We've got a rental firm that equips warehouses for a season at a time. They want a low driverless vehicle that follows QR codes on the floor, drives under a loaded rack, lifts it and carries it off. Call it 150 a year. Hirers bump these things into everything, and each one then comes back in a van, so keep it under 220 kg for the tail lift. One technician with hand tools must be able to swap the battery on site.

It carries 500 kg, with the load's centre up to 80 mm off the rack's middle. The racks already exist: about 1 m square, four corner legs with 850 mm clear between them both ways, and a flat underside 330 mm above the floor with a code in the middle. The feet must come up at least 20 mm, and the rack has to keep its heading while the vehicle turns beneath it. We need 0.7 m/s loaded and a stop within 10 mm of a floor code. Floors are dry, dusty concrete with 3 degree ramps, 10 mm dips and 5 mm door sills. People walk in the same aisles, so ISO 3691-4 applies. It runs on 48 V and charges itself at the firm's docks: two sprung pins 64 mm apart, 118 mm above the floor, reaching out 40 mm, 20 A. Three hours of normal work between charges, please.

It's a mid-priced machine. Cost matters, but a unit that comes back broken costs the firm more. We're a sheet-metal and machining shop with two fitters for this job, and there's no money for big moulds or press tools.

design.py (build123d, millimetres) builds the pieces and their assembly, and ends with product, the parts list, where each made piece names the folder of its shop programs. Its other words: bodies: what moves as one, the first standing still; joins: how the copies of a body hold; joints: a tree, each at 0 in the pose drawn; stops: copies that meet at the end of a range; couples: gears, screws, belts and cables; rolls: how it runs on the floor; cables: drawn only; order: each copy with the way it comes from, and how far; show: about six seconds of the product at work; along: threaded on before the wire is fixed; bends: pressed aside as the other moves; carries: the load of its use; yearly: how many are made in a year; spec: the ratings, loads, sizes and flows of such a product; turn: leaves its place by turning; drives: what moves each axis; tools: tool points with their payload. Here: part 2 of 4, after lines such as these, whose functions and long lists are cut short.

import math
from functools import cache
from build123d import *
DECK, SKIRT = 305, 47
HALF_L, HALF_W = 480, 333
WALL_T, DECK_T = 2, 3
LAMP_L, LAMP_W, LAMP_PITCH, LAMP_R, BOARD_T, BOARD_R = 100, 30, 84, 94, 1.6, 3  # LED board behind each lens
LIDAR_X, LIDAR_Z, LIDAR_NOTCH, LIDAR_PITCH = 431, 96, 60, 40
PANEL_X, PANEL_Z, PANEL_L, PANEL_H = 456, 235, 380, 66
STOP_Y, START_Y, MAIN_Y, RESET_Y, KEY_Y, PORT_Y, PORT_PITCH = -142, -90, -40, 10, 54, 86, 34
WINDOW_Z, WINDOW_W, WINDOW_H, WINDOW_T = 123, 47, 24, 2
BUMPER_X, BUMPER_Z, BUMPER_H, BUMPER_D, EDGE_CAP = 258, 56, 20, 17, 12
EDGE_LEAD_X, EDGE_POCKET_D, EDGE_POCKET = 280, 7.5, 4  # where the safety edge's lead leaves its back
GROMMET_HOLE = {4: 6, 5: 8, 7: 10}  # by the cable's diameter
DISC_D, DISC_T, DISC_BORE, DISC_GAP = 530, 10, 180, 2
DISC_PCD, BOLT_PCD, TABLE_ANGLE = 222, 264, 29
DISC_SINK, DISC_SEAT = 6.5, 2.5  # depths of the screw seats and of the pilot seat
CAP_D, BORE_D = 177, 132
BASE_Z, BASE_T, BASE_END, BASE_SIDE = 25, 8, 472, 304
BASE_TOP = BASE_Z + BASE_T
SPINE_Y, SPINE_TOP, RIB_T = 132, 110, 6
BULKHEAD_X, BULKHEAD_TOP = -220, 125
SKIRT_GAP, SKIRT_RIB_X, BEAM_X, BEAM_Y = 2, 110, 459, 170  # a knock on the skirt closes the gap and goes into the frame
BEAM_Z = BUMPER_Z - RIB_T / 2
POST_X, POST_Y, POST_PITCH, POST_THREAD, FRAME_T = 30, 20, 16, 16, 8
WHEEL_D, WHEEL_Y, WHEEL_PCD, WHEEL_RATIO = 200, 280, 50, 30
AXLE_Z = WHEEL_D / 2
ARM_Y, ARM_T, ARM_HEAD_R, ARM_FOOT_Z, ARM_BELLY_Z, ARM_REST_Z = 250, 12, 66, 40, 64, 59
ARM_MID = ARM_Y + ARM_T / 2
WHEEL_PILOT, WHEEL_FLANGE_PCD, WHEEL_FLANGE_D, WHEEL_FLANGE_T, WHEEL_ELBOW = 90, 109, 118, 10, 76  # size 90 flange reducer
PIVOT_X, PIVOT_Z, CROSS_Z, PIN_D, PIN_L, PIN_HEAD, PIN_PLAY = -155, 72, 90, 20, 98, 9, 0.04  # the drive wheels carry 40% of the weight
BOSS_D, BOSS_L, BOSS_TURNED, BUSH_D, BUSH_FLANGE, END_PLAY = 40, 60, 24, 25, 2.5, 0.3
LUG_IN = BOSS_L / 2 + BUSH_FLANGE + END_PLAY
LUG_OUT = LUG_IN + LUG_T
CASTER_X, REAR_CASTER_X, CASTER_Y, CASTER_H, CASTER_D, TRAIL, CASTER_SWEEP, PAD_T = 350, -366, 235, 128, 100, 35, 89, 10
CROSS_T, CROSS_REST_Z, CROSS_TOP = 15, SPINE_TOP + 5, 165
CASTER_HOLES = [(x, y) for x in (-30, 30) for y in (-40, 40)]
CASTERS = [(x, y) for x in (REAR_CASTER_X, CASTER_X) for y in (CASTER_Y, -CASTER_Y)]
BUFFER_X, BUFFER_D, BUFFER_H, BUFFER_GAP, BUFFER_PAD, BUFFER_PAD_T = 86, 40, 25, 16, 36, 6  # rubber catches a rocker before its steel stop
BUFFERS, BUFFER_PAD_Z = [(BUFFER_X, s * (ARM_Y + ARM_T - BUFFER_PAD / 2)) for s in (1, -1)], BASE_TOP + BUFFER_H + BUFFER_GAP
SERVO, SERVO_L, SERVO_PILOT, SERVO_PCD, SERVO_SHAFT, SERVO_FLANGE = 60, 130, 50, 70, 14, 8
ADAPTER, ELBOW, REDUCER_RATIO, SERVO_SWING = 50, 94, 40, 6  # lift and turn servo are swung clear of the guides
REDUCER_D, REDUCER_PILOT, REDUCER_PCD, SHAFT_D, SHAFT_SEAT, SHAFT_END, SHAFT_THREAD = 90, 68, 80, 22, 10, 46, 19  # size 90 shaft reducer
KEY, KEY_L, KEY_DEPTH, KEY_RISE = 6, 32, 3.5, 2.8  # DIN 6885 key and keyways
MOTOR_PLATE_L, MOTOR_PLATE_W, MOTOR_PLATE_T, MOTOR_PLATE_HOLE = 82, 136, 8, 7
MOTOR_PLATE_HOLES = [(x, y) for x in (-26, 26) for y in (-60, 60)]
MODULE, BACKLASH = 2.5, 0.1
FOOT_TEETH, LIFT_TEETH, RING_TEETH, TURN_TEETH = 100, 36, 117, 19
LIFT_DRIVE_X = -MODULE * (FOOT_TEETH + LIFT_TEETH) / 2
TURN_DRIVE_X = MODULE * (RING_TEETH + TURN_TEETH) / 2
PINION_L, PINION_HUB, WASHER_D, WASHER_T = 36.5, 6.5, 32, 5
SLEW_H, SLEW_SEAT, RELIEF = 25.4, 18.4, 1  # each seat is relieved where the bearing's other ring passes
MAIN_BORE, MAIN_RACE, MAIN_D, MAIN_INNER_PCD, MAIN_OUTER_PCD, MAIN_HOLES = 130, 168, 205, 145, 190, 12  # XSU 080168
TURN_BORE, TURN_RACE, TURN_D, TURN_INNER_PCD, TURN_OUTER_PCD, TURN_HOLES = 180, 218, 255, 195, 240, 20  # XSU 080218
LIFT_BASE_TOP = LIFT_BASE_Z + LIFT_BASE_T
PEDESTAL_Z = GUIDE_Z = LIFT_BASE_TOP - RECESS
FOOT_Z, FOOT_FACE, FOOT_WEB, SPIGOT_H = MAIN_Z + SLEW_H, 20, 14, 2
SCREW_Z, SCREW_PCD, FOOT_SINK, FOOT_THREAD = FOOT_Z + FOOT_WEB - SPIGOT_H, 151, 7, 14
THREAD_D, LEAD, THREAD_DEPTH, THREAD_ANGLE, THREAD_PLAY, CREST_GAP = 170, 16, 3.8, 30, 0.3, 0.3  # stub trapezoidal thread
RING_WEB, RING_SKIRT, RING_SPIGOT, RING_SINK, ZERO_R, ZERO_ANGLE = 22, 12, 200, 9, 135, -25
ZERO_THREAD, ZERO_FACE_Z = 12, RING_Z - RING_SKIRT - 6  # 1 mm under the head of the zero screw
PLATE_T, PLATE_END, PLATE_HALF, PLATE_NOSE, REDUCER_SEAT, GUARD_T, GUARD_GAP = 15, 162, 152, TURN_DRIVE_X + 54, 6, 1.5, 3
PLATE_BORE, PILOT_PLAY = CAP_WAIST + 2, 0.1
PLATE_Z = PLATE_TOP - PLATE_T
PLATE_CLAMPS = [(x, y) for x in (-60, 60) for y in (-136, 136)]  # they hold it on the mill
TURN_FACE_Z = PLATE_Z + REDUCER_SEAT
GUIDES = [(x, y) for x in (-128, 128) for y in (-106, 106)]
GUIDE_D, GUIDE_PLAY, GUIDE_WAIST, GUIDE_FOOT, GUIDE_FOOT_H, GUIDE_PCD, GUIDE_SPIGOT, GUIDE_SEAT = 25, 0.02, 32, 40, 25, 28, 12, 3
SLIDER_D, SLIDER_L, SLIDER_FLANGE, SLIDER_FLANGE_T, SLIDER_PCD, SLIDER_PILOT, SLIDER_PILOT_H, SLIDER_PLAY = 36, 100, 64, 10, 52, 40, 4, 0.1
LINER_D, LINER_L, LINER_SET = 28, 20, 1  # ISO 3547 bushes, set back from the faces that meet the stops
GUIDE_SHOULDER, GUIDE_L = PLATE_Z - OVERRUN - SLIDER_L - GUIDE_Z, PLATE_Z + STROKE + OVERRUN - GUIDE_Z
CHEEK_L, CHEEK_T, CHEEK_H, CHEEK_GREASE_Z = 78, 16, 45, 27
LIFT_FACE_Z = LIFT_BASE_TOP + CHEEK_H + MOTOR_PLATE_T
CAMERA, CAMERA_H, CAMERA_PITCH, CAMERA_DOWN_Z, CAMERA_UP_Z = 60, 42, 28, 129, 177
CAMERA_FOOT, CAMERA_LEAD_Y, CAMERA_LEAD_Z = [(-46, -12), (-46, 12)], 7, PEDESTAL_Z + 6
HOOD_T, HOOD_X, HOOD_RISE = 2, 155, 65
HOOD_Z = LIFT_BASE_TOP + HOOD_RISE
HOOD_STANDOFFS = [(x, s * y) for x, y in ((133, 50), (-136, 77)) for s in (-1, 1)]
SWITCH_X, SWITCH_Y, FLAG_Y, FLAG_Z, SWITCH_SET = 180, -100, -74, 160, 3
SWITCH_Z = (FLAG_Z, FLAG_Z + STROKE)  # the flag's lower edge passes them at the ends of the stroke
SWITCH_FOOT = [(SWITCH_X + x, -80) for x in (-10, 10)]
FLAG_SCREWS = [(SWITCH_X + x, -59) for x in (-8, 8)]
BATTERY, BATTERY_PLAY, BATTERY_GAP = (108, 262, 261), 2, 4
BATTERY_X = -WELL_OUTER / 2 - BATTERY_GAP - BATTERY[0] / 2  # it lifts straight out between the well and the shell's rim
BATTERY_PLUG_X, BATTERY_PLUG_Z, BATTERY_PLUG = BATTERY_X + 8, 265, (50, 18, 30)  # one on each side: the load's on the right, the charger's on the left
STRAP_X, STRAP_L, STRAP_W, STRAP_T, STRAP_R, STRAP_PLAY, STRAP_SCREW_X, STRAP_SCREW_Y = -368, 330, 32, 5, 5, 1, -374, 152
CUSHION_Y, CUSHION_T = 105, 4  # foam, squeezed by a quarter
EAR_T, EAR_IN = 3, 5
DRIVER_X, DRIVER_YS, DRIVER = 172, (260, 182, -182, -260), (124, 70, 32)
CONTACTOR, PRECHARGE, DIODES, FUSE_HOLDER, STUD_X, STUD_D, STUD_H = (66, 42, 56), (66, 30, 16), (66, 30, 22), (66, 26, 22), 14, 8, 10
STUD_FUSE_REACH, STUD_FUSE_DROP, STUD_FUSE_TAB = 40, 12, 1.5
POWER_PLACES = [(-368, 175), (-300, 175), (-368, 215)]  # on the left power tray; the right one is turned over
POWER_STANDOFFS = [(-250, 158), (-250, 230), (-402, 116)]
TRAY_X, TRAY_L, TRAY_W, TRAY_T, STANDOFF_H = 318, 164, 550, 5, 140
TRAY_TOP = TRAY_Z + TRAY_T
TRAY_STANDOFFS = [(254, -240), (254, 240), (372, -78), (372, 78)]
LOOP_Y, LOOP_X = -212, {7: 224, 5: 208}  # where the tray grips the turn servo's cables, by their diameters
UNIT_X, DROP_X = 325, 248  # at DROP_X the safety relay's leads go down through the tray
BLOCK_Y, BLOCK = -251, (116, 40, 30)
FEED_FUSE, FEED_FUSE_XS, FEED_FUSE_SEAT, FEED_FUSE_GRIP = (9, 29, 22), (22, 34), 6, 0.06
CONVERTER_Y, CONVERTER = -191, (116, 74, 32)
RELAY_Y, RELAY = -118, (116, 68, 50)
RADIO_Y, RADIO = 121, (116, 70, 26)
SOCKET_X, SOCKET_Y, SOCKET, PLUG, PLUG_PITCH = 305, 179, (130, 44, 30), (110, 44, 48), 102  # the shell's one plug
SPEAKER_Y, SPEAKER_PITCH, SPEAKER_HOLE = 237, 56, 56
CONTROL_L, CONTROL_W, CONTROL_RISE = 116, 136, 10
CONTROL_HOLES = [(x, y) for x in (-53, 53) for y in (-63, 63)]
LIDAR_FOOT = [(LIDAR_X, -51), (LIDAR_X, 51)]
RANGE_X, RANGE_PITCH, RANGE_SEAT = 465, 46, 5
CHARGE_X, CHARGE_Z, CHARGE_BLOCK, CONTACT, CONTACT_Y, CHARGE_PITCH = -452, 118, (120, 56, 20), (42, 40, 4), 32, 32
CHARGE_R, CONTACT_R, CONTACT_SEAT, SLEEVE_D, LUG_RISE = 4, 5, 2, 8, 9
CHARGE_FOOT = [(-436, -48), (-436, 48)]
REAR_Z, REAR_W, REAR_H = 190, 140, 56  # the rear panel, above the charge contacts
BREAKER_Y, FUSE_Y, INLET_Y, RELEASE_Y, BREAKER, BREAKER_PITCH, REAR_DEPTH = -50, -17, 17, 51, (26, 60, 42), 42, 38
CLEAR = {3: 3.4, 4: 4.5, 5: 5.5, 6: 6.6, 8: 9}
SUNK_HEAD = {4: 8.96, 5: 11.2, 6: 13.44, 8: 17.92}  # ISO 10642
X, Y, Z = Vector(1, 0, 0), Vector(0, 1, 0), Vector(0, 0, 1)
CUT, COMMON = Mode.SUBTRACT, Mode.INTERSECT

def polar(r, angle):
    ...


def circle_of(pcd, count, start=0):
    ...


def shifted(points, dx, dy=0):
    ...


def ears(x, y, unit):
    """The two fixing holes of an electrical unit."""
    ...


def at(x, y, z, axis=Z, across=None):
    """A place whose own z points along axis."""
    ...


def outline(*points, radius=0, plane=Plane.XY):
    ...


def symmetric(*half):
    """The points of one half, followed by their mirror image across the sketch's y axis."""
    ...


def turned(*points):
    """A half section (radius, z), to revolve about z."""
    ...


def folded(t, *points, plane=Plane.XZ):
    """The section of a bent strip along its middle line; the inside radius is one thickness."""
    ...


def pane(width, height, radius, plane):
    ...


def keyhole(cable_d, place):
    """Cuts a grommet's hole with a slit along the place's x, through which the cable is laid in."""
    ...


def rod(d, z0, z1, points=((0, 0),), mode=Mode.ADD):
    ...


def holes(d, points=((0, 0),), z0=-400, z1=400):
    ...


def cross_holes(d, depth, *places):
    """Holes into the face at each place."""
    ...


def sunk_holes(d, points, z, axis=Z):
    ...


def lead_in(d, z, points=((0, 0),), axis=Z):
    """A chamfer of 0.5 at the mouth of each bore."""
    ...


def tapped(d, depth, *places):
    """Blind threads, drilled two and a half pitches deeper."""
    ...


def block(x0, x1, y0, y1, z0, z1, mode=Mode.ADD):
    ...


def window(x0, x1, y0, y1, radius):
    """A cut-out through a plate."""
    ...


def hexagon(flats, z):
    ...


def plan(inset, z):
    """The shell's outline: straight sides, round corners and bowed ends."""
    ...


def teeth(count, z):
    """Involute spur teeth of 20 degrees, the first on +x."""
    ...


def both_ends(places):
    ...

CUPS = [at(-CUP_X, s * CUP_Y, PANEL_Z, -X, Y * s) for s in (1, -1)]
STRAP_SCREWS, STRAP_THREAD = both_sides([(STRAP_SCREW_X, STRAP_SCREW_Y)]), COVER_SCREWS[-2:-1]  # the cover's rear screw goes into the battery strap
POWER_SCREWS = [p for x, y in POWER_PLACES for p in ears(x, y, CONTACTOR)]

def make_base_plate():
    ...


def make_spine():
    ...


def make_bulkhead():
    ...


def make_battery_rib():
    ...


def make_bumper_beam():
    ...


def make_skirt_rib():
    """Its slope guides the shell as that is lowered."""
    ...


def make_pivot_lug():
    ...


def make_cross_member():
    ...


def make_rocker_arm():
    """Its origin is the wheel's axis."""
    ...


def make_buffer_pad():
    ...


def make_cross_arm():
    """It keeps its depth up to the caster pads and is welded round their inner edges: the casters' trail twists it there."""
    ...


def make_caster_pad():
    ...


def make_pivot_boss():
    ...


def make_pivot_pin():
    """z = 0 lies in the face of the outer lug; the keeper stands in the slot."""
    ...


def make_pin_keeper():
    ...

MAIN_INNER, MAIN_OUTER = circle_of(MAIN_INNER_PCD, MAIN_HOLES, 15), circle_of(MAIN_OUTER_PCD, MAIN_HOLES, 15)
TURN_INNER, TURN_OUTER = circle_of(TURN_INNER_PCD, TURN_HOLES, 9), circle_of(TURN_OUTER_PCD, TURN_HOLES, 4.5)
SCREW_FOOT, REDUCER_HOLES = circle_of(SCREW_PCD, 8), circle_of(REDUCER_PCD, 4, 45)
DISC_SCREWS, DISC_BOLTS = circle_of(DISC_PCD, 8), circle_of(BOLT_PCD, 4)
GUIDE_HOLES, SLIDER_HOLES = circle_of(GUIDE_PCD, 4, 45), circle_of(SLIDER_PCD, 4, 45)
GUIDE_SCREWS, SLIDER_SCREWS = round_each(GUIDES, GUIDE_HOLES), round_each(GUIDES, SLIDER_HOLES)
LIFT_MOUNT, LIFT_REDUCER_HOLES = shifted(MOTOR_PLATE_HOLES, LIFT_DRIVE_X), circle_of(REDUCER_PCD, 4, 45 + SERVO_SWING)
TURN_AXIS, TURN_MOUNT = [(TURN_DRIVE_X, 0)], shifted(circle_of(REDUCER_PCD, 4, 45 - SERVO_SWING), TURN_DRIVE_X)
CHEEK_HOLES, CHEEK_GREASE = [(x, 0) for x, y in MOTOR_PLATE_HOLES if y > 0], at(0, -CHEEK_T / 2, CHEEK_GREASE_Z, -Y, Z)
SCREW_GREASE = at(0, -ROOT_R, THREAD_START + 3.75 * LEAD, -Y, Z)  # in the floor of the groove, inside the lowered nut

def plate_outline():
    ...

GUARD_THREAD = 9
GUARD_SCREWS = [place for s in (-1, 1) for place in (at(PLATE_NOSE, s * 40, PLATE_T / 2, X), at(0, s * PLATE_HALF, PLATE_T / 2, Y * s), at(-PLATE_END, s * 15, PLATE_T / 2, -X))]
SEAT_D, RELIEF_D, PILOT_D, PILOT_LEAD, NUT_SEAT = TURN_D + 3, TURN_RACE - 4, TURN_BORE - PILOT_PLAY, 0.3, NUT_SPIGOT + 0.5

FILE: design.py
@cache
def make_lift_plate():
    """Its pilot in the turn bearing's bore and its bore for the reducer hold the centre distance of the turn gears."""
    with BuildPart() as plate:
        extrude(plate_outline(), PLATE_T, Z)
        holes(SEAT_D, z0=PLATE_T - SPIGOT_H - RELIEF)
        rod(RELIEF_D, 0, PLATE_T - SPIGOT_H)
        revolve(turned((0, 0), (PILOT_D / 2, 0), (PILOT_D / 2, PLATE_T - PILOT_LEAD), (PILOT_D / 2 - PILOT_LEAD, PLATE_T), (0, PLATE_T)), Axis.Z)
        tapped(4, GUARD_THREAD, *GUARD_SCREWS)
        holes(PLATE_BORE)
        holes(TURN_BORE, z1=NUT_SEAT)
        holes(SLIDER_PILOT, GUIDES)
        holes(REDUCER_D + 2, TURN_AXIS, 0, REDUCER_SEAT)
        holes(REDUCER_PILOT, TURN_AXIS)
        lead_in(TURN_BORE, 0, axis=-Z)
        lead_in(SLIDER_PILOT, 0, GUIDES, -Z)
        lead_in(REDUCER_PILOT, REDUCER_SEAT, TURN_AXIS, -Z)
        holes(CLEAR[8], PLATE_CLAMPS)
        holes(CLEAR[6], TURN_INNER + TURN_MOUNT)
        holes(CLEAR[5], SLIDER_SCREWS)
        holes(8, [polar(ZERO_R, ZERO_ANGLE)])
        holes(5, FLAG_SCREWS)
    return plate.part


@cache
def make_table_guard():
    """A band round the lift plate. It keeps fingers from the table's gears, which rise above the deck."""
    height = DECK - DISC_T - GUARD_GAP - PLATE_Z
    with BuildSketch() as ring:
        add(plate_outline())
        offset(amount=GUARD_T)
        add(plate_outline(), mode=CUT)
    with BuildPart() as guard:
        extrude(ring.sketch, height, Z)
        block(-2 * PLATE_END, 0, -GUARD_GAP / 2, GUARD_GAP / 2, 0, height, CUT)  # open, so that the screws draw it onto the plate
        cross_holes(5, 2 * GUARD_T, *[place * Pos(0, 0, GUARD_T) for place in GUARD_SCREWS])
    return guard.part


HOOD_GROMMETS = [at(HOOD_X, s * CAMERA_LEAD_Y, CAMERA_LEAD_Z, X, -Z) for s in (-1, 1)]


@cache
def make_gear_hood():
    """With the spines and the motor cheeks it shuts in the lift's gears. They are greased through a cheek."""
    x, z = HOOD_X - HOOD_T / 2, HOOD_Z + HOOD_T / 2
    with BuildPart() as hood:
        extrude(folded(HOOD_T, (-HOOD_X, z), (x, z), (x, BASE_TOP + 2)), SPINE_Y - 2, both=True)
        holes(THREAD_D + 6)
        holes(GUIDE_WAIST + 3, GUIDES)
        holes(CLEAR[5], HOOD_STANDOFFS)
        window(LIFT_DRIVE_X - REDUCER_D / 2, LIFT_DRIVE_X + REDUCER_D / 2 + 3, -REDUCER_D / 2 - 3, ADAPTER + 6, 4)
        for place in HOOD_GROMMETS:
            keyhole(4, place)
    return hood.part


def guide_post_section(stock=0):
    r, waist, foot, spigot, end = (GUIDE_D - GUIDE_PLAY) / 2, GUIDE_WAIST / 2, GUIDE_FOOT / 2, GUIDE_SPIGOT / 2 - 0.02, 0.5 - GUIDE_SEAT
    return [(0, end), (spigot - 0.5, end), (spigot, end + 0.5), (spigot, 0), (foot, 0), (foot, GUIDE_FOOT_H), (waist, GUIDE_FOOT_H + 10), (waist, GUIDE_SHOULDER),
            (r + stock, GUIDE_SHOULDER), (r + stock, GUIDE_L - 1 - stock), (r - 1, GUIDE_L), (0, GUIDE_L)]


@cache
def make_guide_post():
    with BuildPart() as post:
        revolve(turned(*guide_post_section()), Axis.Z)
        fillet([post.edges().filter_by_position(Axis.Z, z, z).sort_by(SortBy.LENGTH)[0] for z in (0, GUIDE_SHOULDER)], 0.5)
        tapped(6, POST_THREAD, *[at(x, y, 0, -Z) for x, y in GUIDE_HOLES])
        tapped(8, SHAFT_THREAD, at(0, 0, GUIDE_L))
        lead_in(8, GUIDE_L)
    return post.part


def guide_sleeve_section():
    r, flange, pilot, bore, cup = SLIDER_D / 2, SLIDER_FLANGE / 2, (SLIDER_PILOT - SLIDER_PLAY) / 2, LINER_D / 2, WASHER_D / 2 + 1
    return [(bore + 0.3, -SLIDER_L), (r - 0.5, -SLIDER_L), (r, 0.5 - SLIDER_L), (r, -SLIDER_FLANGE_T - 2), (r + 2, -SLIDER_FLANGE_T), (flange, -SLIDER_FLANGE_T), (flange, 0), (pilot, 0),
            (pilot, SLIDER_PILOT_H - 0.5), (pilot - 0.5, SLIDER_PILOT_H), (cup, SLIDER_PILOT_H), (cup, 0), (bore + 0.3, 0), (bore, -0.8), (bore, 0.8 - SLIDER_L)]


@cache
def make_guide_sleeve():
    """It hangs under the lift plate with a bush in each end, so that it takes tilt. Its own metal meets the post's shoulder and the end washer."""
    with BuildPart() as sleeve:
        revolve(turned(*guide_sleeve_section()), Axis.Z)
        holes(5, SLIDER_HOLES)
    return sleeve.part


@cache
def make_end_washer():
    with BuildPart() as washer:
        rod(WASHER_D, 0, WASHER_T)
        sunk_holes(8, [(0, 0)], WASHER_T)
    return washer.part


@cache
def make_motor_plate():
    with BuildPart() as plate:
        extrude(pane(MOTOR_PLATE_L, MOTOR_PLATE_W, 6, Plane.XY), MOTOR_PLATE_T)
        holes(REDUCER_PILOT)
        holes(CLEAR[6], LIFT_REDUCER_HOLES)
        holes(MOTOR_PLATE_HOLE, MOTOR_PLATE_HOLES)  # the play sets the backlash
    return plate.part


@cache
def make_motor_cheek():
    with BuildPart() as cheek:
        block(-CHEEK_L / 2, CHEEK_L / 2, -CHEEK_T / 2, CHEEK_T / 2, 0, CHEEK_H)
        holes(CLEAR[6], CHEEK_HOLES)
        cross_holes(6, CHEEK_T, CHEEK_GREASE)
    return cheek.part


KEY_TOP = SHAFT_D / 2 + KEY_RISE


def pinion_section(count):
    tip, bore, hub = MODULE * (count + 2) / 2, SHAFT_D / 2, SHAFT_D / 2 + 8
    return [(bore + 0.5, 0), (hub, 0), (hub, PINION_HUB), (tip, PINION_HUB), (tip, PINION_L), (bore, PINION_L), (bore, 0.5)]


def pinion(count):
    with BuildPart() as gear:
        revolve(turned(*pinion_section(count)), Axis.Z)
        extrude(teeth(count, -1), PINION_L + 2, Z, mode=COMMON)
        block(0, KEY_TOP, -KEY / 2, KEY / 2, 0, PINION_L, CUT)
    return gear.part


@cache
def make_lift_pinion():
    return pinion(LIFT_TEETH)


@cache
def make_turn_pinion():
    return pinion(TURN_TEETH)


ZERO_SCREW = at(*polar(ZERO_R, ZERO_ANGLE), -RING_SKIRT, -Z)  # the zero switch finds its head, which sweeps over the reducer's button heads


def ring_gear_section():
    tip, seat, bore, pilot = MODULE * (RING_TEETH + 2) / 2, TURN_D / 2 + 0.02, TURN_BORE / 2, RING_SPIGOT / 2 - 0.03
    race, top = TURN_RACE / 2 + 2, RING_WEB + SPIGOT_H
    return [(bore, RELIEF), (race, RELIEF), (race, 0), (seat, 0), (seat, 1 - RING_SKIRT), (seat + 1, -RING_SKIRT), (tip, -RING_SKIRT), (tip, RING_WEB), (pilot, RING_WEB),
            (pilot, top - 0.5), (pilot - 0.5, top), (bore, top)]


@cache
def make_ring_gear():
    with BuildPart() as gear:
        revolve(turned(*ring_gear_section()), Axis.Z)
        extrude(teeth(RING_TEETH, -RING_SKIRT - 1), 2 * RING_WEB, Z, mode=COMMON)
        holes(CLEAR[8], TURN_OUTER)
        holes(14, TURN_OUTER, RING_WEB - RING_SINK)
        holes(6, DISC_SCREWS)
        tapped(5, ZERO_THREAD, ZERO_SCREW)
    return gear.part


@cache
def make_table_disc():
    with BuildPart() as disc:
        rod(DISC_D, 0, DISC_T)
        holes(DISC_BORE)
        chamfer(disc.edges().filter_by(GeomType.CIRCLE).group_by(Axis.Z)[-1], 1)
        holes(RING_SPIGOT, z1=DISC_SEAT)
        lead_in(RING_SPIGOT, 0, axis=-Z)
        holes(CLEAR[6], DISC_SCREWS)
        holes(11, DISC_SCREWS, DISC_T - DISC_SINK)
        holes(16, DISC_BOLTS)  # threads: long bolts in them jack the disc off its pilot and serve as handles
    return disc.part


# Brackets and electrical pieces

CAMERA_SCREWS = [at(-CAMERA / 2 - 3, s * CAMERA_PITCH / 2, z, -X) for z in (CAMERA_DOWN_Z, CAMERA_UP_Z) for s in (-1, 1)]
LIDAR_SCREWS = [(LIDAR_X + s * LIDAR_PITCH / 2, 0) for s in (-1, 1)]
RANGE_SCREWS = [at(RANGE_X, s * RANGE_PITCH / 2, WINDOW_Z, X) for s in (-1, 1)]
CHARGE_SCREWS = [at(CHARGE_X + 3, 0, CHARGE_Z + s * CHARGE_PITCH / 2, X) for s in (-1, 1)]
REAR_PANEL, BREAKER_SCREWS = at(CHARGE_X, 0, REAR_Z, -X), [(0, s * BREAKER_PITCH / 2) for s in (-1, 1)]
UNIT_SCREWS = [p for y, unit in ((BLOCK_Y, BLOCK), (CONVERTER_Y, CONVERTER), (RELAY_Y, RELAY), (RADIO_Y, RADIO)) for p in ears(UNIT_X, y, unit)] + ears(SOCKET_X, SOCKET_Y, SOCKET)
PLUG_SCREWS = [(s * PLUG_PITCH / 2, 0) for s in (-1, 1)]
SPEAKER_HOLES = [(x * SPEAKER_PITCH / 2, y * SPEAKER_PITCH / 2) for x in (-1, 1) for y in (-1, 1)]
SPEAKER_SCREWS = shifted(SPEAKER_HOLES, UNIT_X, SPEAKER_Y)


@cache
def make_camera_bracket():
    x, foot = -CAMERA / 2 - 1.5, PEDESTAL_Z + 1.5
    with BuildPart() as bracket:
        extrude(folded(3, (x - 22, foot), (x, foot), (x, CAMERA_UP_Z + 14)), 21, both=True)
        holes(CLEAR[4], CAMERA_FOOT)
        cross_holes(CLEAR[4], 3, *CAMERA_SCREWS)
    return bracket.part


@cache
def make_switch_bracket():
    y = SWITCH_Y + 1.5
    with BuildPart() as bracket:
        extrude(folded(3, (y + 30, BASE_TOP + 1.5), (y, BASE_TOP + 1.5), (y, SWITCH_Z[1] + 12), plane=Plane.YZ.offset(SWITCH_X)), 18, both=True)
        holes(CLEAR[5], SWITCH_FOOT)
        for z in SWITCH_Z:  # the slots set the ends of the stroke
            extrude(pane(8.5 + 2 * SWITCH_SET, 8.5, 8.5, Plane(at(SWITCH_X, SWITCH_Y, z, Y, Z))), 3, mode=CUT)
    return bracket.part


@cache
def make_lift_flag():
    y = FLAG_Y + 1
    with BuildPart() as flag:
        extrude(folded(2, (y + 22, PLATE_Z - 1), (y, PLATE_Z - 1), (y, FLAG_Z), plane=Plane.YZ.offset(SWITCH_X)), 15, both=True)
        holes(CLEAR[5], FLAG_SCREWS)
    return flag.part


@cache
def make_lidar_bracket():
    foot, top, front = BASE_TOP + 1.5, LIDAR_Z - 1.5, RANGE_X - 1.5
    with BuildPart() as bracket:
        extrude(folded(3, *symmetric((62, foot), (37, foot), (37, top)), plane=Plane.YZ.offset(LIDAR_X)), 26, both=True)
        extrude(folded(3, (LIDAR_X, top), (front, top), (front, WINDOW_Z + 12)), 30, both=True)
        holes(CLEAR[5], LIDAR_FOOT)
        holes(CLEAR[4], LIDAR_SCREWS)
        cross_holes(3, 3, *RANGE_SCREWS)
    return bracket.part


@cache
def make_charge_bracket():
    """It carries the charge contacts and, above them, the rear panel."""
    x = CHARGE_X + 1.5
    with BuildPart() as bracket:
        extrude(folded(3, (x + 22, BASE_TOP + 1.5), (x, BASE_TOP + 1.5), (x, REAR_Z + REAR_H / 2 + 8)), REAR_W / 2 + 10, both=True)
        holes(CLEAR[5], CHARGE_FOOT)
        cross_holes(CLEAR[5], 3, *CHARGE_SCREWS)
        cross_holes(28, 3, *[at(CHARGE_X + 3, s * CONTACT_Y, CHARGE_Z, X) for s in (-1, 1)])
        cross_holes(22.3, 3, *[REAR_PANEL * Pos(y, 0) for y in (INLET_Y, RELEASE_Y)])
        cross_holes(19.3, 3, REAR_PANEL * Pos(FUSE_Y, 0))
        extrude(pane(16, 28, 1, Plane(REAR_PANEL * Pos(BREAKER_Y, 0))), -3, mode=CUT)
        cross_holes(CLEAR[3], 3, *[REAR_PANEL * Pos(*p) for p in shifted(BREAKER_SCREWS, BREAKER_Y)])
    return bracket.part


@cache
def make_charge_block():
    length, width, height = CHARGE_BLOCK
    with BuildPart() as insulator:
        extrude(pane(length, width, CHARGE_R, Plane.XY), height)
        for s in (-1, 1):
            extrude(pane(CONTACT[0] + 0.4, CONTACT[1] + 0.4, CONTACT_R + 0.2, Plane(at(s * CONTACT_Y, 0, height))), -CONTACT_SEAT, mode=CUT)
        holes(SLEEVE_D + 0.2, [(s * CONTACT_Y, 0) for s in (-1, 1)])
        holes(5, [(0, s * CHARGE_PITCH / 2) for s in (-1, 1)])
    return insulator.part


@cache
def make_charge_contact():
    with BuildPart() as contact:
        extrude(pane(CONTACT[0], CONTACT[1], CONTACT_R, Plane.XY), CONTACT[2])
        sunk_holes(5, [(0, 0)], CONTACT[2])
    return contact.part


@cache
def make_battery_strap():
    """It lies flush in two rebates of the deck frame and bridges the notch; its screws draw it down onto the battery."""
    with BuildPart() as strap:
        extrude(pane(STRAP_W, STRAP_L, STRAP_R, Plane.XY), STRAP_T)
        sunk_holes(5, shifted(STRAP_SCREWS, -STRAP_X), STRAP_T)
        holes(4, shifted(STRAP_THREAD, -STRAP_X))
    return strap.part


@cache
def make_battery_cushion():
    with BuildPart() as cushion:
        extrude(pane(STRAP_W - 6, 40, 3, Plane.XY), CUSHION_T)
    return cushion.part


@cache
def make_power_tray():
    """It stands over a rear caster, beside the battery; a tab reaches round the battery's corner."""
    back, front, inner, outer, tab = -410, -240, BATTERY[1] / 2 + 16, ARM_Y - 8, POWER_STANDOFFS[2]
    with BuildPart() as tray:
        extrude(outline((back, tab[1] - 9), (tab[0] + 12, tab[1] - 9), (tab[0] + 12, inner), (front, inner), (front, outer), (back, outer), radius=6), TRAY_T, Z)
        holes(CLEAR[5], POWER_STANDOFFS)
        holes(4, POWER_SCREWS)
    return tray.part


@cache
def make_electronics_tray():
    with BuildPart() as tray:
        extrude(pane(TRAY_L, TRAY_W, 8, Plane.XY), TRAY_T)
        extrude(pane(60, 28, 6, Plane.XY.shift_origin((LOOP_X[5] + 19 - TRAY_X, LOOP_Y, 0))), TRAY_T)
        for d, x in LOOP_X.items():
            keyhole(d, at(x - TRAY_X, LOOP_Y, 0, Z, -Y))
        holes(CLEAR[5], shifted(TRAY_STANDOFFS, -TRAY_X))
        holes(4, shifted(UNIT_SCREWS + SPEAKER_SCREWS, -TRAY_X))
        holes(3, shifted(CONTROL_HOLES, UNIT_X - TRAY_X))
        holes(SPEAKER_HOLE, [(UNIT_X - TRAY_X, SPEAKER_Y)])
        window(DROP_X - TRAY_X - 6, DROP_X - TRAY_X + 6, RELAY_Y - RELAY[1] / 2, RELAY_Y + RELAY[1] / 2, 5)
    return tray.part


@cache
def make_control_board():
    with BuildPart() as board:
        extrude(pane(CONTROL_L, CONTROL_W, BOARD_R, Plane.XY), BOARD_T)
        holes(3.2, CONTROL_HOLES)
    return board.part


# Bought drive parts

SERVO_HOLES, FLANGE_HOLES = circle_of(SERVO_PCD, 4, 45), circle_of(WHEEL_FLANGE_PCD, 8)
WHEEL_DOWEL, *WHEEL_HOLES = circle_of(WHEEL_PCD, 8)
POWER_PLUG, ENCODER_PLUG, SERVO_PLUG_L = (SERVO / 2 + 7, 12, -48), (SERVO / 2 + 7, -12, -104), 22


@cache
def make_servo_motor():
    """60 mm servo flange: pilot 50, four holes on 70. Brake and encoder lie behind the winding."""
    with BuildPart() as motor:
        extrude(pane(SERVO, SERVO, 4, Plane.XY), -SERVO_L)
        holes(13, circle_of(SERVO_PCD + 4, 4, 45), z1=-SERVO_FLANGE)
        holes(CLEAR[5], SERVO_HOLES)
        rod(SERVO_PILOT - 0.04, 0, 3)
        holes(SERVO_SHAFT + 0.1, z0=-112)
        holes(34, z0=-70, z1=-16)
        holes(44, z0=-96, z1=-88)
        for x, y, z in (POWER_PLUG, ENCODER_PLUG):
            block(SERVO / 2, x + 7, y - 7, y + 7, z - SERVO_PLUG_L, z)
    return motor.part


@cache
def make_servo_rotor():
    with BuildPart() as rotor:
        rod(SERVO_SHAFT, -111, 30)
        chamfer(rotor.edges().group_by(Axis.Z)[-1], 0.5)
        rod(33, -69.9, -16.1)
        rod(43, -95.7, -88.3)
    return rotor.part


COLLAR_SCREW = at(-5, 12, 11, -X)


def inlet(elbow):
    """Where the servo sits on a reducer."""
    return at(ADAPTER, 0, -elbow, -X, Y)


def elbow_housing(elbow):
    """The bevel stage and motor adapter of a reducer."""
    extrude(pane(SERVO, SERVO, 4, Plane(inlet(elbow))), ADAPTER + SERVO / 2)
    face = inlet(elbow) * Rot(180, 0, 0)
    cross_holes(SERVO_PILOT, 3.5, face)
    cross_holes(24.1, ADAPTER - 4, face)
    cross_holes(38, 18, face)
    cross_holes(9, SERVO / 2, inlet(elbow) * COLLAR_SCREW * Pos(0, 0, SERVO / 2 - 5))  # the key reaches the collar's screw here
    cross_holes(5, 14, *[face * Pos(x, y) for x, y in SERVO_HOLES])
    holes(14.1, z0=-elbow - 8)


@cache
def make_reducer_input():
    """Bevel pinion shaft with its slit clamping collar; z = 0 is the adapter's face."""
    with BuildPart() as sleeve:
        rod(24, 4, ADAPTER - 8)
        rod(36, 4, 17.9)
        holes(SERVO_SHAFT, z1=31)
        block(-0.5, 0.5, 0, 18, 0, 26, CUT)
        cross_holes(4, 20, COLLAR_SCREW)
        cross_holes(CLEAR[4], 5, COLLAR_SCREW)
        cross_holes(7.5, 10, COLLAR_SCREW * Pos(0, 0, 10))
    return sleeve.part


@cache
def make_wheel_reducer():
    with BuildPart() as case:
        rod(WHEEL_PILOT - 0.04, SERVO / 2 - WHEEL_ELBOW, 20)
        rod(WHEEL_FLANGE_D, -WHEEL_FLANGE_T, 0)
        elbow_housing(WHEEL_ELBOW)
        holes(63.1, z0=-30)
        holes(76.1, z0=-20, z1=10)
        holes(CLEAR[5], FLANGE_HOLES, -WHEEL_FLANGE_T)
    return case.part


@cache
def make_wheel_flange():
    """Output flange to ISO 9409-1-50-7-M6: pilot, seven threads and a dowel."""
    face = WHEEL_Y - ARM_Y
    with BuildPart() as flange:
        rod(63, -29.9, face)
        rod(76, -19.9, 9.9)
        rod(14, -WHEEL_ELBOW - 6, 0)
        holes(31.5, z0=face - 6)
        holes(6, WHEEL_HOLES, face - 14)
        holes(5.98, [WHEEL_DOWEL], face - 6)
    return flange.part


@cache
def make_gear_reducer():
    with BuildPart() as case:
        rod(REDUCER_D, SERVO / 2 - ELBOW, 0)
        rod(REDUCER_PILOT - 0.04, 0, 5)
        elbow_housing(ELBOW)
        holes(30.1, z0=-20)
        holes(62.1, z0=-56, z1=-16)
        holes(6, REDUCER_HOLES, -12)
    return case.part


KEY_SEAT = Plane(at(SHAFT_D / 2 - KEY_DEPTH, 0, (SHAFT_SEAT + SHAFT_END) / 2, X, Z))


@cache
def make_reducer_shaft():
    with BuildPart() as shaft:
        rod(SHAFT_D - 0.02, 0, SHAFT_END)
        chamfer(shaft.edges().group_by(Axis.Z)[-1], 0.5)
        rod(30, -20, SHAFT_SEAT)
        rod(62, -55.9, -16.1)
        rod(14, -ELBOW - 6, 0)
        extrude(pane(KEY_L, KEY, KEY, KEY_SEAT), KEY, mode=CUT)
        holes(8, z0=SHAFT_END - SHAFT_THREAD)
    return shaft.part


@cache
def make_shaft_key():
    with BuildPart() as key:
        extrude(pane(KEY_L, KEY, KEY, KEY_SEAT), KEY)
    return key.part


@cache
def make_wheel_hub():
    """z = 0 bears on the reducer's flange."""
    with BuildPart() as hub:
        revolve(turned((10, -4), (15.2, -4), (15.72, -3.5), (15.72, 0), (76, 0), (79, -12), (85, -12), (85, 33), (79, 33), (76, 10), (10, 10)), Axis.Z)
        holes(CLEAR[6], WHEEL_HOLES)
        holes(6.02, [WHEEL_DOWEL])
        holes(28, circle_of(112, 6, 30))
    return hub.part


@cache
def make_wheel_tyre():
    with BuildPart() as tyre:
        rod(WHEEL_D, -12, 33)
        fillet(tyre.edges().filter_by(GeomType.CIRCLE), 4)
        holes(170)
    return tyre.part


CASTER_AXLE = at(-TRAIL, 0, CASTER_D / 2 - CASTER_H, Y)

@cache
def make_caster_plate():
    with BuildPart() as plate:
        extrude(pane(80, 100, 8, Plane.XY), -5)
        rod(66, -13.4, 0)
        rod(20, -22, 0)
        rod(30, -25, -21.6)
        holes(CLEAR[8], CASTER_HOLES)
    return plate.part


@cache
def make_caster_fork():
    z = CASTER_D / 2 - CASTER_H
    with BuildPart() as fork:
        rod(66, -21.5, -13.5)
        for y in (-19, 23):
            extrude(outline((22, -21), (-23, -21), (-TRAIL - 13, z + 8), (-TRAIL - 10, z - 12), (-TRAIL + 12, z - 12), plane=Plane.XZ.offset(y)), 4, Y)
        with Locations(CASTER_AXLE):
            Cylinder(6, 54)
        holes(20.1)
    return fork.part


@cache
def make_caster_wheel():
    with BuildPart() as wheel:
        rod(CASTER_D, -18, 18)
        fillet(wheel.edges().filter_by(GeomType.CIRCLE), 4)
        rod(22, -18.8, 18.8)
        holes(12.1)
    return wheel.part


@cache
def make_pivot_bush():
    with BuildPart() as bush:
        rod(BUSH_D + 0.04, BUSH_FLANGE - 25, 0)
        chamfer(bush.edges().group_by(Axis.Z)[0], 0.5)
        rod(30, 0, BUSH_FLANGE)
        holes(PIN_D + 0.02)
    return bush.part


@cache
def make_rocker_buffer():
    with BuildPart() as buffer:
        rod(BUFFER_D, 0, BUFFER_H)
        fillet(buffer.edges().group_by(Axis.Z)[-1], 3)
        holes(8, z1=10)
    return buffer.part


def race(r, gap):
    """The parting between a crossed-roller bearing's rings, from the bottom up."""
    middle = SLEW_H / 2
    return [(r + gap, middle - 3), (r + gap + 3, middle), (r + gap, middle + 3)]


def slewing_inner(bore, d, screws):
    with BuildPart() as ring:
        revolve(turned((bore / 2, 0), (d / 2 - 0.03, 0), *race(d / 2, -0.03), (d / 2 - 0.03, SLEW_H), (bore / 2, SLEW_H)), Axis.Z)
        chamfer(ring.edges().filter_by(GeomType.CIRCLE).group_by(Axis.Z)[0], 0.5)
        holes(CLEAR[6], screws)
        holes(11, screws, SLEW_SEAT)
    return ring.part


def slewing_outer(d, outside, screws):
    with BuildPart() as ring:
        revolve(turned((outside / 2, 0), (d / 2 + 0.03, 0), *race(d / 2, 0.03), (d / 2 + 0.03, SLEW_H), (outside / 2, SLEW_H)), Axis.Z)
        chamfer(ring.edges().filter_by(GeomType.CIRCLE).group_by(Axis.Z)[-1], 0.5)
        holes(8, screws)
    return ring.part


@cache
def make_main_bearing_inner():
    return slewing_inner(MAIN_BORE, MAIN_RACE, MAIN_INNER)


@cache
def make_main_bearing_outer():
    return slewing_outer(MAIN_RACE, MAIN_D, MAIN_OUTER)


@cache
def make_turn_bearing_inner():
    return slewing_inner(TURN_BORE, TURN_RACE, TURN_INNER)


@cache
def make_turn_bearing_outer():
    return slewing_outer(TURN_RACE, TURN_D, TURN_OUTER)


@cache
def make_guide_bush():
    with BuildPart() as bush:
        rod(LINER_D + 0.04, -LINER_L, 0)
        holes(GUIDE_D + 0.04)
        chamfer(bush.edges().filter_by(GeomType.CIRCLE), 0.4)
    return bush.part


@cache
def make_grease_nipple():
    """Its head points along +x."""
    with BuildPart() as nipple:
        rod(6, -5.5, 0)
        block(-4.5, 4.5, -4.5, 4.5, 0, 13)
        head = Plane(at(0, 0, 8.5, X))
        revolve(head * turned((0, 0), (2.3, 0), (2.3, 7.5), (3.25, 9), (3.25, 10.5), (2, 12.5), (0, 12.5)), Axis(head.origin, X))
        holes(2.5, z1=9.5)
        cross_holes(2, 12.5, at(12.5, 0, 8.5, X))
    return nipple.part


# Bought electrics

def housing(unit):
    """A case along x with a fixing ear at each end."""
    length, width, height = unit
    extrude(pane(length, min(width, 26), 3, Plane.XY), EAR_T)
    extrude(pane(length - 4 * EAR_IN, width, 3, Plane.XY), height)
    holes(CLEAR[4], ears(0, 0, unit))


@cache
def make_servo_driver():
    length, width, height = DRIVER
    with BuildPart() as driver:
        housing(DRIVER)
        for x in (-40, 40):  # motor and encoder plugs at the rear, supply and bus plugs in front
            block(x - 7, x + 7, -30, 30, height, height + 10)
        for y in range(-24, 25, 8):
            block(-26, 26, y - 1.2, y + 1.2, height, height + 8)
    return driver.part


@cache
def make_contactor():
    length, width, height = CONTACTOR
    with BuildPart() as contactor:
        extrude(pane(length, 20, 20, Plane.XY), EAR_T)
        rod(width, 0, height)
        rod(STUD_D, height, height + STUD_H, [(-STUD_X, 0), (STUD_X, 0)])
        block(-6, 6, 8, 17, height, height + 6)  # coil plug
        holes(CLEAR[4], ears(0, 0, CONTACTOR))
    return contactor.part


@cache
def make_precharge_resistor():
    with BuildPart() as resistor:
        housing(PRECHARGE)
        rod(4, PRECHARGE[2], PRECHARGE[2] + 4, [(-STUD_X, 0), (STUD_X, 0)])
    return resistor.part


@cache
def make_diode_module():
    with BuildPart() as diodes:
        housing(DIODES)
        rod(6, DIODES[2], DIODES[2] + 4, [(x, 0) for x in (-STUD_X, 0, STUD_X)])
    return diodes.part


@cache
def make_charge_fuse():
    with BuildPart() as holder:
        housing(FUSE_HOLDER)
        rod(6, FUSE_HOLDER[2], FUSE_HOLDER[2] + 4, [(-STUD_X, 0), (STUD_X, 0)])
    return holder.part


@cache
def make_precharge_fuse():
    """Its tab lies on a contactor's stud, so no thin lead comes before the fuse."""
    with BuildPart() as holder:
        extrude(pane(14, STUD_FUSE_REACH + 4, 6, Plane.XY.shift_origin((0, STUD_FUSE_REACH / 2 - 6, 0))), STUD_FUSE_TAB)
        extrude(pane(14, 26, 2, Plane(at(0, STUD_FUSE_REACH - 3, -STUD_FUSE_DROP))), 2 * STUD_FUSE_DROP)
        holes(STUD_D + 0.4)
    return holder.part


@cache
def make_main_breaker():
    """z = 0 bears on the back of the rear panel."""
    width, height, depth = BREAKER
    with BuildPart() as breaker:
        extrude(pane(width, height, 2, Plane.XY), -depth)
        block(-7.5, 7.5, -13.5, 13.5, 0, 5)
        block(-5, 5, -11, -4, 5, 18)  # lever
        rod(8, -depth - 6, -depth, [(0, s * height / 4) for s in (-1, 1)])
        holes(3, BREAKER_SCREWS, -8)
    return breaker.part


@cache
def make_shell_socket():
    with BuildPart() as socket:
        housing(SOCKET)
        extrude(pane(80, 30, 3, Plane.XY.offset(SOCKET[2])), -12, mode=CUT)
        block(-40, -34, 9, 15, 0, SOCKET[2])  # key
        holes(4, PLUG_SCREWS, SOCKET[2] - 12)
    return socket.part


@cache
def make_shell_plug():
    length, width, height = PLUG
    with BuildPart() as hood:
        extrude(pane(length, width, 3, Plane.XY), 6)
        extrude(pane(length - 20, width, 3, Plane.XY), height)
        extrude(pane(79.4, 29.4, 3, Plane.XY), -11)
        block(-40, -33.7, 8.7, 15, -11, 0, CUT)
        holes(CLEAR[4], PLUG_SCREWS)
    return hood.part


@cache
def make_terminal_block():
    with BuildPart() as terminals:
        housing(BLOCK)
        rod(7, BLOCK[2], BLOCK[2] + 4, [(x, y) for x in range(-40, 9, 16) for y in (-10, 10)])
        for x in FEED_FUSE_XS:
            extrude(pane(*(size - FEED_FUSE_GRIP for size in FEED_FUSE[:2]), 1, Plane(at(x, 0, BLOCK[2]))), -FEED_FUSE_SEAT, mode=CUT)
    return terminals.part


@cache
def make_feed_fuse():
    with BuildPart() as fuse:
        extrude(pane(*FEED_FUSE[:2], 1, Plane.XY), FEED_FUSE[2])
    return fuse.part


@cache
def make_converter():
    length, width, height = CONVERTER
    with BuildPart() as converter:
        housing(CONVERTER)
        for y in range(-30, 31, 10):
            block(-46, 26, y - 1.5, y + 1.5, height, height + 8)
        block(32, 46, -26, 26, height, height + 8)
    return converter.part


@cache
def make_safety_relay():
    length, width, height = RELAY
    with BuildPart() as relay:
        housing(RELAY)
        block(-26, 26, -width / 2, width / 2, height, height + 20)
    return relay.part


@cache
def make_radio():
    with BuildPart() as radio:
        housing(RADIO)
        rod(7, RADIO[2], RADIO[2] + 8, [(-36, 20)])
        block(20, 40, -26, 0, RADIO[2], RADIO[2] + 8)
    return radio.part


@cache
def make_speaker():
    with BuildPart() as speaker:
        extrude(pane(66, 66, 5, Plane.XY), EAR_T)
        revolve(turned((0, 0), (31, 0), (31, EAR_T), (18, 18), (22, 18), (22, 30), (0, 30)), Axis.Z)
        revolve(turned((0, 0), (27, 0), (8, 14), (0, 12)), Axis.Z, mode=CUT)
        holes(CLEAR[4], SPEAKER_HOLES)
    return speaker.part


@cache
def make_battery():
    length, width, height = BATTERY
    with BuildPart() as battery:
        extrude(pane(length, width, 6, Plane.XY), height)
        chamfer(battery.edges().group_by(Axis.Z)[0], 3)
        extrude(pane(44, 130, 6, Plane.XY.offset(height)), -26, mode=CUT)
        block(-8, 8, -width / 4, width / 4, height - 6, height)  # sunk handle
        for s in (-1, 1):
            with Locations((BATTERY_PLUG_X - BATTERY_X, s * (width + BATTERY_PLUG[1]) / 2, BATTERY_PLUG_Z - BASE_TOP)):
                Box(*BATTERY_PLUG)
    return battery.part


@cache
def make_code_camera():
    """It looks along +z."""
    with BuildPart() as camera:
        extrude(pane(CAMERA, CAMERA, 8, Plane.XY), CAMERA_H / 2, both=True)
        rod(50, 0, CAMERA_H / 2 + 4)
        rod(22, 0, CAMERA_H / 2 + 10)
        block(0, CAMERA / 2 + 4, 2, 12, -5, 5)
        cross_holes(4, 9, *[at(-CAMERA / 2, s * CAMERA_PITCH / 2, 0, -X) for s in (-1, 1)])
    return camera.part


@cache
def make_lidar():
    with BuildPart() as lidar:
        extrude(pane(56, 56, 5, Plane.XY), 50)
        rod(52, 50, 90)
        chamfer(lidar.edges().group_by(Axis.Z)[-1], 3)
        holes(4, shifted(LIDAR_SCREWS, -LIDAR_X), 0, 9)
    return lidar.part


@cache
def make_range_sensor():
    screws = [(s * RANGE_PITCH / 2, 0) for s in (-1, 1)]
    with BuildPart() as sensor:
        extrude(pane(56, 22, 3, Plane.XY), 8)
        holes(10, [(-7, 0), (7, 0)], 7)
        holes(CLEAR[3], screws)
        holes(6, screws, RANGE_SEAT)
    return sensor.part


@cache
def make_proximity_switch():
    """z = 0 is its sensing face."""
    with BuildPart() as switch:
        rod(8, -42, 0)
        chamfer(switch.edges().filter_by(GeomType.CIRCLE), 0.5)
    return switch.part


@cache
def make_ring_lug():
    with BuildPart() as lug:
        rod(10, 0, 1)
        block(0, LUG_RISE + 3, -3, 3, 0, 1)
        rod(6, 1, 12, [(LUG_RISE, 0)])
        holes(5.3)
    return lug.part


@cache
def grommet(cable_d, grip):
    """Its flange stands on z = 0, and its barb behind a sheet of thickness grip."""
    bore, r = cable_d / 2, GROMMET_HOLE[cable_d] / 2
    with BuildPart() as sleeve:
        revolve(turned((bore, -grip - 1.5), (r - 0.3, -grip - 1.5), (r + 0.5, -grip), (r, -grip), (r, 0), (r + 2, 0), (r + 2, 1.5), (bore, 1.5)), Axis.Z)
    return sleeve.part


# Bought parts on the shell; z = 0 is the face of the panel

def barrel(d, length):
    rod(d, -14, 0)
    rod(d - 3, -length, -14)


@cache
def make_stop_switch():
    with BuildPart() as switch:
        revolve(turned((0, 0), (27, 0), (27, 3), (25, 6), (16, 7), (15, 12), (0, 12)), Axis.Z)
        barrel(22, 42)
        holes(14.1, z0=-4)
    return switch.part


@cache
def make_stop_mushroom():
    with BuildPart() as mushroom:
        rod(31, 16, 30)
        fillet(mushroom.edges().group_by(Axis.Z)[-1], 11)
        rod(14, 0, 16)
    return mushroom.part


def switch_base(d):
    with BuildPart() as switch:
        rod(d, 0, 4)
        chamfer(switch.edges().group_by(Axis.Z)[-1], 1)
        barrel(22, 40)
    return switch.part


def bezel(d, bore, top):
    with BuildPart() as ring:
        rod(d, 4, top)
        fillet(ring.edges().group_by(Axis.Z)[-1], 2)
        holes(bore)
    return ring.part


@cache
def make_start_switch():
    return switch_base(34)


@cache
def make_start_bezel():
    return bezel(28, 22, 11)


@cache
def make_start_cap():
    with BuildPart() as cap:
        rod(21.8, 4, 13)
        fillet(cap.edges().group_by(Axis.Z)[-1], 1.5)
    return cap.part


@cache
def make_main_switch():
    return switch_base(42)


@cache
def make_main_bezel():
    return bezel(35, 24, 10)


@cache
def make_main_knob():
    with BuildPart() as knob:
        rod(23.8, 4, 16)
        fillet(knob.edges().group_by(Axis.Z)[-1], 2)
    return knob.part


def metal_button(d):
    r = d / 2
    with BuildPart() as button:
        revolve(turned((0, 2.5), (r - 3.5, 2.5), (r - 3.5, 1), (r - 3, 1), (r - 3, 2.5), (r, 2.5), (r + 2, 0.8), (r + 2, 0), (0, 0)), Axis.Z)
        barrel(d, 30)
    return button.part


@cache
def make_reset_button():
    return metal_button(22)


@cache
def make_jog_button():
    return metal_button(19)


@cache
def make_key_switch():
    with BuildPart() as switch:
        rod(25, 0, 4)
        chamfer(switch.edges().group_by(Axis.Z)[-1], 1.5)
        barrel(22, 36)
        block(-3.1, 3.1, -1.05, 1.05, -16, 4, CUT)
    return switch.part


@cache
def make_keys():
    with BuildPart() as keys:
        block(-3, 3, -1, 1, -16, 9)
        extrude(pane(19, 21, 7, Plane.XZ.shift_origin((0, 0, 17))), 1, both=True)
        with Locations(at(0, -8, 24, X)):
            Torus(9, 0.7)
        extrude(pane(19, 14, 6, Plane(at(0, -24, 29, X))), 1, both=True)
        block(-1, 1, -50, -30, 26, 32)
    return keys.part


@cache
def make_service_port():
    with BuildPart() as port:
        extrude(pane(19, 42, 3, Plane.XY), 2)
        block(-7.8, 7.8, -11.8, 5.8, -28, 0)
        block(-6, 6, -9, 2, -12, 2, CUT)
        block(-7, 7, 3.5, 13.5, 2, 3.5)
        holes(CLEAR[3], [(0, s * PORT_PITCH / 2) for s in (-1, 1)])
    return port.part


@cache
def make_logic_fuse():
    with BuildPart() as holder:
        rod(23, 0, 2)
        rod(16, 2, 12)
        barrel(19, REAR_DEPTH)
    return holder.part


@cache
def make_charge_inlet():
    with BuildPart() as socket:
        rod(28, 0, 8)
        barrel(22, REAR_DEPTH)
        holes(4, [(-5, 0), (5, 0)], -8)
        holes(1.5, [(0, -6), (0, 6)], -8)  # pilot loop
        block(-1.5, 1.5, 10, 14, 2, 8, CUT)  # keyway
    return socket.part


@cache
def make_brake_release():
    return metal_button(22)


@cache
def make_sonar():
    with BuildPart() as sonar:
        revolve(turned((0, 0.4), (10, 0.4), (11, 1.2), (13.5, 1.2), (14, 0.7), (14, 0), (0, 0)), Axis.Z)
        barrel(22, 17)
    return sonar.part


@cache
def make_aerial():
    with BuildPart() as aerial:
        rod(40, 0, 12)
        fillet(aerial.edges().group_by(Axis.Z)[-1], 5)
        barrel(22, 18)
    return aerial.part


def edge_section(grow):
    """The rubber safety edge all round the shell, grown by so much."""
    with BuildPart() as edge:
        extrude(plan(-BUMPER_D + 0.5 - grow, BUMPER_Z - BUMPER_H / 2 - grow), BUMPER_H + 2 * grow, Z)
        fillet(edge.edges().group_by(Axis.Z)[0] + edge.edges().group_by(Axis.Z)[-1], 7)
        extrude(plan(0, 0), DECK, Z, mode=CUT)
    return edge.part


@cache
def make_safety_edge():
    """Its adhesive foot lies on the wall itself, so that all of its depth gives."""
    with BuildPart() as edge:
        add(edge_section(0))
        split(bisect_by=Plane.YZ.offset(BUMPER_X + EDGE_CAP))
        cross_holes(EDGE_POCKET_D, EDGE_POCKET, *[at(EDGE_LEAD_X, s * HALF_W, BUMPER_Z, -Y * s) for s in (-1, 1)])
    return edge.part


@cache
def make_edge_cap():
    with BuildPart() as cap:
        with Locations((-BUMPER_X - EDGE_CAP / 2, -HALF_W, -BUMPER_Z)):
            add(edge_section(0.5))
        block(-EDGE_CAP / 2, EDGE_CAP / 2, 0, HALF_W, -BUMPER_H, BUMPER_H, COMMON)
    return cap.part


# Standard fasteners

def socket_screw(d, length, head, flats, depth):
    top = max(z for r, z in head)
    with BuildPart() as screw:
        revolve(turned((0, -length), (0.4 * d, -length), (d / 2, 0.1 * d - length), *head, (0, top)), Axis.Z)
        extrude(hexagon(flats, top), -depth, mode=CUT)
    return screw.part


@cache
def cap_screw(d, length):
    r = {3: 5.5, 4: 7, 5: 8.5, 6: 10, 8: 13}[d] / 2
    return socket_screw(d, length, [(d / 2, 0), (r, 0), (r, 0.9 * d), (0.9 * r, d)], {3: 2.5, 4: 3, 5: 4, 6: 5, 8: 6}[d], 0.55 * d)


@cache
def sunk_screw(d, length):
    r = SUNK_HEAD[d] / 2
    return socket_screw(d, length, [(d / 2, d / 2 - r), (r, 0)], {4: 2.5, 5: 3, 6: 4, 8: 5}[d], 0.44 * d)


@cache
def button_screw(d, length):
    r, h = {3: 5.7, 4: 7.6, 6: 10.5}[d] / 2, 0.55 * d
    return socket_screw(d, length, [(d / 2, 0), (r, 0), (r, 0.15 * h), (0.9 * r, 0.4 * h), (0.68 * r, 0.78 * h), (0.42 * r, h)], {3: 2, 4: 2.5, 6: 4}[d], 0.6 * h)


@cache
def set_screw(d, length):
    return socket_screw(d, length, [(d / 2, 0)], d / 2, 0.6 * d)


@cache
def tapping_screw(d, length):
    with BuildPart() as screw:
        revolve(turned((0, -length), (0.3, -length), (d / 2, 0.8 * d - length), (d / 2, 0), (0.95 * d, 0), (0.95 * d, 0.48 * d), (0.62 * d, 0.83 * d), (0, 0.83 * d)), Axis.Z)
    return screw.part


@cache
def screw_plug(d, length, flats, depth):
    return socket_screw(d, length, [(d / 2, 0)], flats, depth)


@cache
def dowel(d, length):
    with BuildPart() as pin:
        rod(d, 0, length)
        chamfer(pin.edges().filter_by(GeomType.CIRCLE), d / 10)
    return pin.part


@cache
def hex_nut(d, flats, height):
    with BuildPart() as nut:
        extrude(hexagon(flats, 0), height)
        holes(d)
    return nut.part


@cache
def clinch_nut(d, body, shank):
    with BuildPart() as nut:
        rod(body, 0, 2)
        rod(shank, -0.9, 0)
        holes(d)
    return nut.part


@cache
def round_spacer(bore, d, length):
    with BuildPart() as sleeve:
        rod(d, 0, length)
        holes(bore)
    return sleeve.part


@cache
def spring_pin(d, length):
    """As fitted; it is 0.5 larger when free."""
    with BuildPart() as pin:
        rod(d + 0.04, 0, length)
        chamfer(pin.edges().filter_by(GeomType.CIRCLE), d / 10)
        holes(d - 3)
        block(0, d, -0.3, 0.3, 0, length, CUT)
    return pin.part


@cache
def standoff(d, length, stud=None):
    """Hexagon spacer, male below and female above."""
    with BuildPart() as spacer:
        extrude(hexagon(1.6 * d + 0.5, 0), length)
        rod(d, -(stud or 2 * d - 2), 0)
        holes(d, z0=length - 2.4 * d)
    return spacer.part


# Places. Left comes before right; the servos and reducers run left wheel, right wheel, lift, turn.

SIDES = (1, -1)
ON_REDUCER = [at(0, s * ARM_Y, AXLE_Z, Y * s, -X) for s in SIDES]
ON_WHEEL = [at(0, s * WHEEL_Y, AXLE_Z, Y * s, -X) for s in SIDES]
SERVO_WAYS = [Vector(*polar(1, 90 + s * SERVO_SWING)) for s in SIDES]
GEAR_DRIVES = [at(LIFT_DRIVE_X, 0, LIFT_FACE_Z, -Z, SERVO_WAYS[0]), at(TURN_DRIVE_X, 0, TURN_FACE_Z, Z, SERVO_WAYS[1])]
TURN_PHASE = (-TABLE_ANGLE * RING_TEETH / 360 % 1 + 0.5) * 360 / TURN_TEETH
OUTPUTS = [at(LIFT_DRIVE_X, 0, LIFT_FACE_Z, -Z) * Rot(0, 0, 180 / LIFT_TEETH), at(TURN_DRIVE_X, 0, TURN_FACE_Z) * Rot(0, 0, 180 + TURN_PHASE)]
INLETS = [place * inlet(WHEEL_ELBOW) for place in ON_REDUCER] + [place * inlet(ELBOW) for place in GEAR_DRIVES]
SERVOS = [place * Rot(0, 0, turn) for place, turn in zip(INLETS, (0, 180, -90, 180))]  # their plugs point up, up, down and forward
PIVOTS = [*(at(PIVOT_X, s * ARM_MID, PIVOT_Z, Y * s, X * -s) for s in SIDES), at(CASTER_X, 0, CROSS_Z, X)]
CHEEKS = [Pos(LIFT_DRIVE_X, y, LIFT_BASE_TOP) for x, y in MOTOR_PLATE_HOLES[:2]]
NIPPLES = [Pos(0, 0, SCREW_Z) * at(0, 0.3 - BORE_D / 2, SCREW_GREASE.position.Z, Y, Z), CHEEKS[0] * CHEEK_GREASE]
TABLE = Rot(0, 0, TABLE_ANGLE)
PANEL = at(PANEL_X, 0, PANEL_Z, X)
CONTROLS = [(y, 0) for y in (STOP_Y, START_Y, MAIN_Y, RESET_Y, KEY_Y)]
STOP_BUTTONS, AERIAL = [PANEL * Pos(STOP_Y, 0), CUPS[0]], CUPS[1]
CHARGE_UNITS = [Pos(x, y, TRAY_TOP) for x, y in POWER_PLACES]  # contactor 3, charge fuse, diodes
DRIVE_UNITS = [Pos(x, -y, TRAY_TOP) * Rot(0, 0, 180) for x, y in POWER_PLACES]  # contactors 1 and 2, precharge resistor
CONTACTORS = DRIVE_UNITS[:2] + CHARGE_UNITS[:1]
STUDS = [place * Pos(s * STUD_X, 0, CONTACTOR[2]) for place in CONTACTORS for s in SIDES]
STUD_FUSES = STUDS[:2]
CHARGER = at(CHARGE_X, 0, CHARGE_Z, -X)
CONTACTS = [CHARGER * Pos(s * CONTACT_Y, 0, CHARGE_BLOCK[2] - CONTACT_SEAT) for s in SIDES]
SWITCHES = [at(SWITCH_X, FLAG_Y - 1.5, z, Y) for z in SWITCH_Z] + [at(*polar(ZERO_R, ZERO_ANGLE), ZERO_FACE_Z)]
SHELL_PLUG = Pos(SOCKET_X, SOCKET_Y, TRAY_TOP + SOCKET[2])
LUGS = [at(CHARGE_X, -s * CONTACT_Y, CHARGE_Z, X, Z) for s in SIDES]
WALL_GROMMETS = [at(s * EDGE_LEAD_X, WALL_T - HALF_W, BUMPER_Z, Y) for s in SIDES]


def on(points, z, axis=Z, frame=Location()):
    return [frame * at(x, y, z, axis) for x, y in points]


def each(places, piece):
    return [place * piece for place in places]


def within(frames, points, z, axis=Z):
    return [place for frame in frames for place in on(points, z, axis, frame)]


ORIGIN = [(0, 0)]

if __name__ == "__main__":
    assembly = Compound(children=[
        Pos(0, 0, BASE_Z) * make_base_plate(),  # Base plate-1
        *each([at(0, y, 0, -Y) for y in (SPINE_Y + RIB_T, -SPINE_Y)], make_spine()),  # Spine
        at(BULKHEAD_X - RIB_T, 0, 0, X) * make_bulkhead(),  # Bulkhead-1
        *each([at(BATTERY_X + s * (BATTERY[0] + BATTERY_PLAY) / 2, 0, 0, X * s, Y * s) for s in SIDES], make_battery_rib()),  # Battery rib
        *each(both_ends([Pos(0, 0, BEAM_Z)]), make_bumper_beam()),  # Bumper beam
        *each(both_ends([at(s * SKIRT_RIB_X - RIB_T / 2, 0, 0, X) for s in SIDES]), make_skirt_rib()),  # Skirt rib
        *each([at(PIVOT_X, s * ARM_MID + y, PIVOT_Z, -Y) for s in SIDES for y in (LUG_OUT, -LUG_IN)], make_pivot_lug()),  # Pivot lug
        *each([PIVOTS[2] * Pos(0, 0, z) for z in (LUG_IN, -LUG_OUT)], make_cross_member()),  # Cross member
        *each([at(0, s * ARM_MID + ARM_T / 2, AXLE_Z, -Y) for s in SIDES], make_rocker_arm()),  # Rocker arm
        PIVOTS[2] * Pos(0, 0, -CROSS_T / 2) * make_cross_arm(),  # Cross arm-1
        *each(on(CASTERS, CASTER_H), make_caster_pad()),  # Caster pad
        *each(on(BUFFERS, BUFFER_PAD_Z), make_buffer_pad()),  # Buffer pad
        *each(on(BUFFERS, BASE_TOP), make_rocker_buffer()),  # Rocker buffer
        *each(on(BUFFERS, BASE_Z, -Z), sunk_screw(8, 16)),  # Buffer screw
        *each(PIVOTS, make_pivot_boss()),  # Pivot boss
        *each([p * at(0, 0, s * BOSS_L / 2, Z * s) for p in PIVOTS for s in SIDES], make_pivot_bush()),  # Pivot bush
        *each(within(PIVOTS, ORIGIN, LUG_OUT), make_pivot_pin()),  # Pivot pin
        *each(within(PIVOTS, ORIGIN, LUG_OUT), make_pin_keeper()),  # Pin keeper
